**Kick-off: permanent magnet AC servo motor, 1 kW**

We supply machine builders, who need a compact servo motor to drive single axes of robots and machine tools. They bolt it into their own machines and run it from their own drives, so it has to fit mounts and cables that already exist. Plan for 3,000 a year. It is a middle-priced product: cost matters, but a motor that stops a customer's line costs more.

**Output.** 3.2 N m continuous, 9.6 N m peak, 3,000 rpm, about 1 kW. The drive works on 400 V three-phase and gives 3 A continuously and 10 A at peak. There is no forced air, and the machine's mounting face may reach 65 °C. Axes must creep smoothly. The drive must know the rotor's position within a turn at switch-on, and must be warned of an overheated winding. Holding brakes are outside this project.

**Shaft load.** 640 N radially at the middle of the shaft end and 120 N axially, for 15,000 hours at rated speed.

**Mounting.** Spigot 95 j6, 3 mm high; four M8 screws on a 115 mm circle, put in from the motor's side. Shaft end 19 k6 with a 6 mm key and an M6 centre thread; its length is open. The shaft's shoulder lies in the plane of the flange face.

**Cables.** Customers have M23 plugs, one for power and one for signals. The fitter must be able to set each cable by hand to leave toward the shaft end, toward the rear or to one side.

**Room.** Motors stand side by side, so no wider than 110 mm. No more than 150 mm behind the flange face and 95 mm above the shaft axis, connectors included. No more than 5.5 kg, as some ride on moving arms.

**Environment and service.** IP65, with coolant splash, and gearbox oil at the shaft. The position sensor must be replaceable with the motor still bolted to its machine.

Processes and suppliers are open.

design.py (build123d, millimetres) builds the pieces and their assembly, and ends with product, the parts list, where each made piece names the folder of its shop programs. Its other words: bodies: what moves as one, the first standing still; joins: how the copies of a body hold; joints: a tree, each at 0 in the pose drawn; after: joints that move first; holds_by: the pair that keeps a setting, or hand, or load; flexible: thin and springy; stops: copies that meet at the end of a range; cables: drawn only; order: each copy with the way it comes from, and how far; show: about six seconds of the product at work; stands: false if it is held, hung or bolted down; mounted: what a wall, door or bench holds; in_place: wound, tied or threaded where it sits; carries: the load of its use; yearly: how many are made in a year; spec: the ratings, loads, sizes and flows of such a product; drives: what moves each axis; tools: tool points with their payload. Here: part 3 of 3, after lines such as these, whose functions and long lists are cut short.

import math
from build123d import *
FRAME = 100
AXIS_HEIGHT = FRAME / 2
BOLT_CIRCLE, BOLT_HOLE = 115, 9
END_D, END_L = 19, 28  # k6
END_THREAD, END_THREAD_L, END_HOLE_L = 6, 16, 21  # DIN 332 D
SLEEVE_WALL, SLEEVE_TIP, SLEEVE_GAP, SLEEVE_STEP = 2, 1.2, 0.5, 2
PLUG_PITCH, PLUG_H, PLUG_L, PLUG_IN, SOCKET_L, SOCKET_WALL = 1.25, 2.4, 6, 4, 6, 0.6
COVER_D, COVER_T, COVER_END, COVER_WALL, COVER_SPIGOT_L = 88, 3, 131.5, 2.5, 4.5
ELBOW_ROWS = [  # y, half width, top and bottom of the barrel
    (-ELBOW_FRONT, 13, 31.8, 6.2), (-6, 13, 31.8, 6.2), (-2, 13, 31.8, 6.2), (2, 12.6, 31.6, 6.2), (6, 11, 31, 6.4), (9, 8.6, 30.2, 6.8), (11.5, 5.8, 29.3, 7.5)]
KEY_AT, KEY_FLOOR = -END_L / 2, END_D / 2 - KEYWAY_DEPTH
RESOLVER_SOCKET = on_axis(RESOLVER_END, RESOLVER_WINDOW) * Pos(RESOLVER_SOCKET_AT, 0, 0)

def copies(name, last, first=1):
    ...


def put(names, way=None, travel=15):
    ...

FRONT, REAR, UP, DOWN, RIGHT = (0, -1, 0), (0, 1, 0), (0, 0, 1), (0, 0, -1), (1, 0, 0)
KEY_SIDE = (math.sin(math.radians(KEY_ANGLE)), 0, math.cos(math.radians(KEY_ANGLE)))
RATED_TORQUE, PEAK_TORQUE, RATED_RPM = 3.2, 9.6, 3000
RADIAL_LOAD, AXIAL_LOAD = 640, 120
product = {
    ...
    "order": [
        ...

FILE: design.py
        # With the shield 25 mm short of home, the earth lug and the resolver plug are passed through its windows
        {"group": "rear end", "steps": [put("Rear shield-1"), put("Rear O-ring-1", FRONT, 30), put("Wave spring-1", FRONT, 20)]},
        put("@rear end", REAR, 45), put(copies("Rear screw", 4), REAR, 20),
        put("Earth washer-1", REAR), put("Earth lug-1", REAR), put("Earth screw-1", REAR, 20),
        put("Resolver rotor-1", REAR, 25), put("Tail spring washer-1", REAR), put("Tail nut-1", REAR),
        put(["Resolver stator-1", "Resolver socket-1"], REAR, 25),
        put(copies("Resolver washer", 3), REAR), put(copies("Resolver screw", 3), REAR, 25),
        put("Resolver plug-1", tuple(RESOLVER_SOCKET.x_axis.direction), PLUG_L),
        {"group": "cover", "steps": [put("Resolver cover-1"), put("Cover O-ring-1", FRONT)]},
        put("@cover", REAR, 20), put(copies("Cover screw", 4), REAR),
        put("Lip seal-1", FRONT, 40), put("Key-1", KEY_SIDE), put("Shaft sleeve-1", FRONT, 30),
        put(["Inspection label-1", "Warning label-1"], UP), put("Nameplate-1", RIGHT),
    ],
    "show": [
        {"move": {"power swivel": 122, "signal swivel": -118}, "seconds": 1},
        {"move": {"shaft": 90}, "seconds": 0.6}, {"move": {"shaft": -90}, "seconds": 0.6},
        {"move": {"shaft": 1440}, "seconds": 2.8, "steady": True},
        {"move": {"power swivel": 0, "signal swivel": 0}, "seconds": 1},
    ],
    "stands": False, "mounted": ["Front shield-1"],
    "carries": [{"on": ["Shaft-1"], "newtons": RADIAL_LOAD}],
    "spec": {
        "size": [FRAME, END_L + SLEEVE_TIP + COVER_END, FRAME + ELBOW_ROWS[0][2]],
        "grams": 4600,
        "volts": 400, "watts": 1000, "ip": 65,
        "mates": [["Front shield-1", f"PCD {BOLT_CIRCLE}"], ["Shaft-1", f"M{END_THREAD}"]],
        "loads": [{"on": "Shaft-1", "newtons": RADIAL_LOAD, "way": [0, 0, -1], "at": [0, KEY_AT, AXIS_HEIGHT]},
                  {"on": "Shaft-1", "newtons": AXIAL_LOAD, "way": [0, 1, 0], "at": [0, -END_L, AXIS_HEIGHT]},
                  {"joint": "shaft", "newton_metres": PEAK_TORQUE}],
    },
}
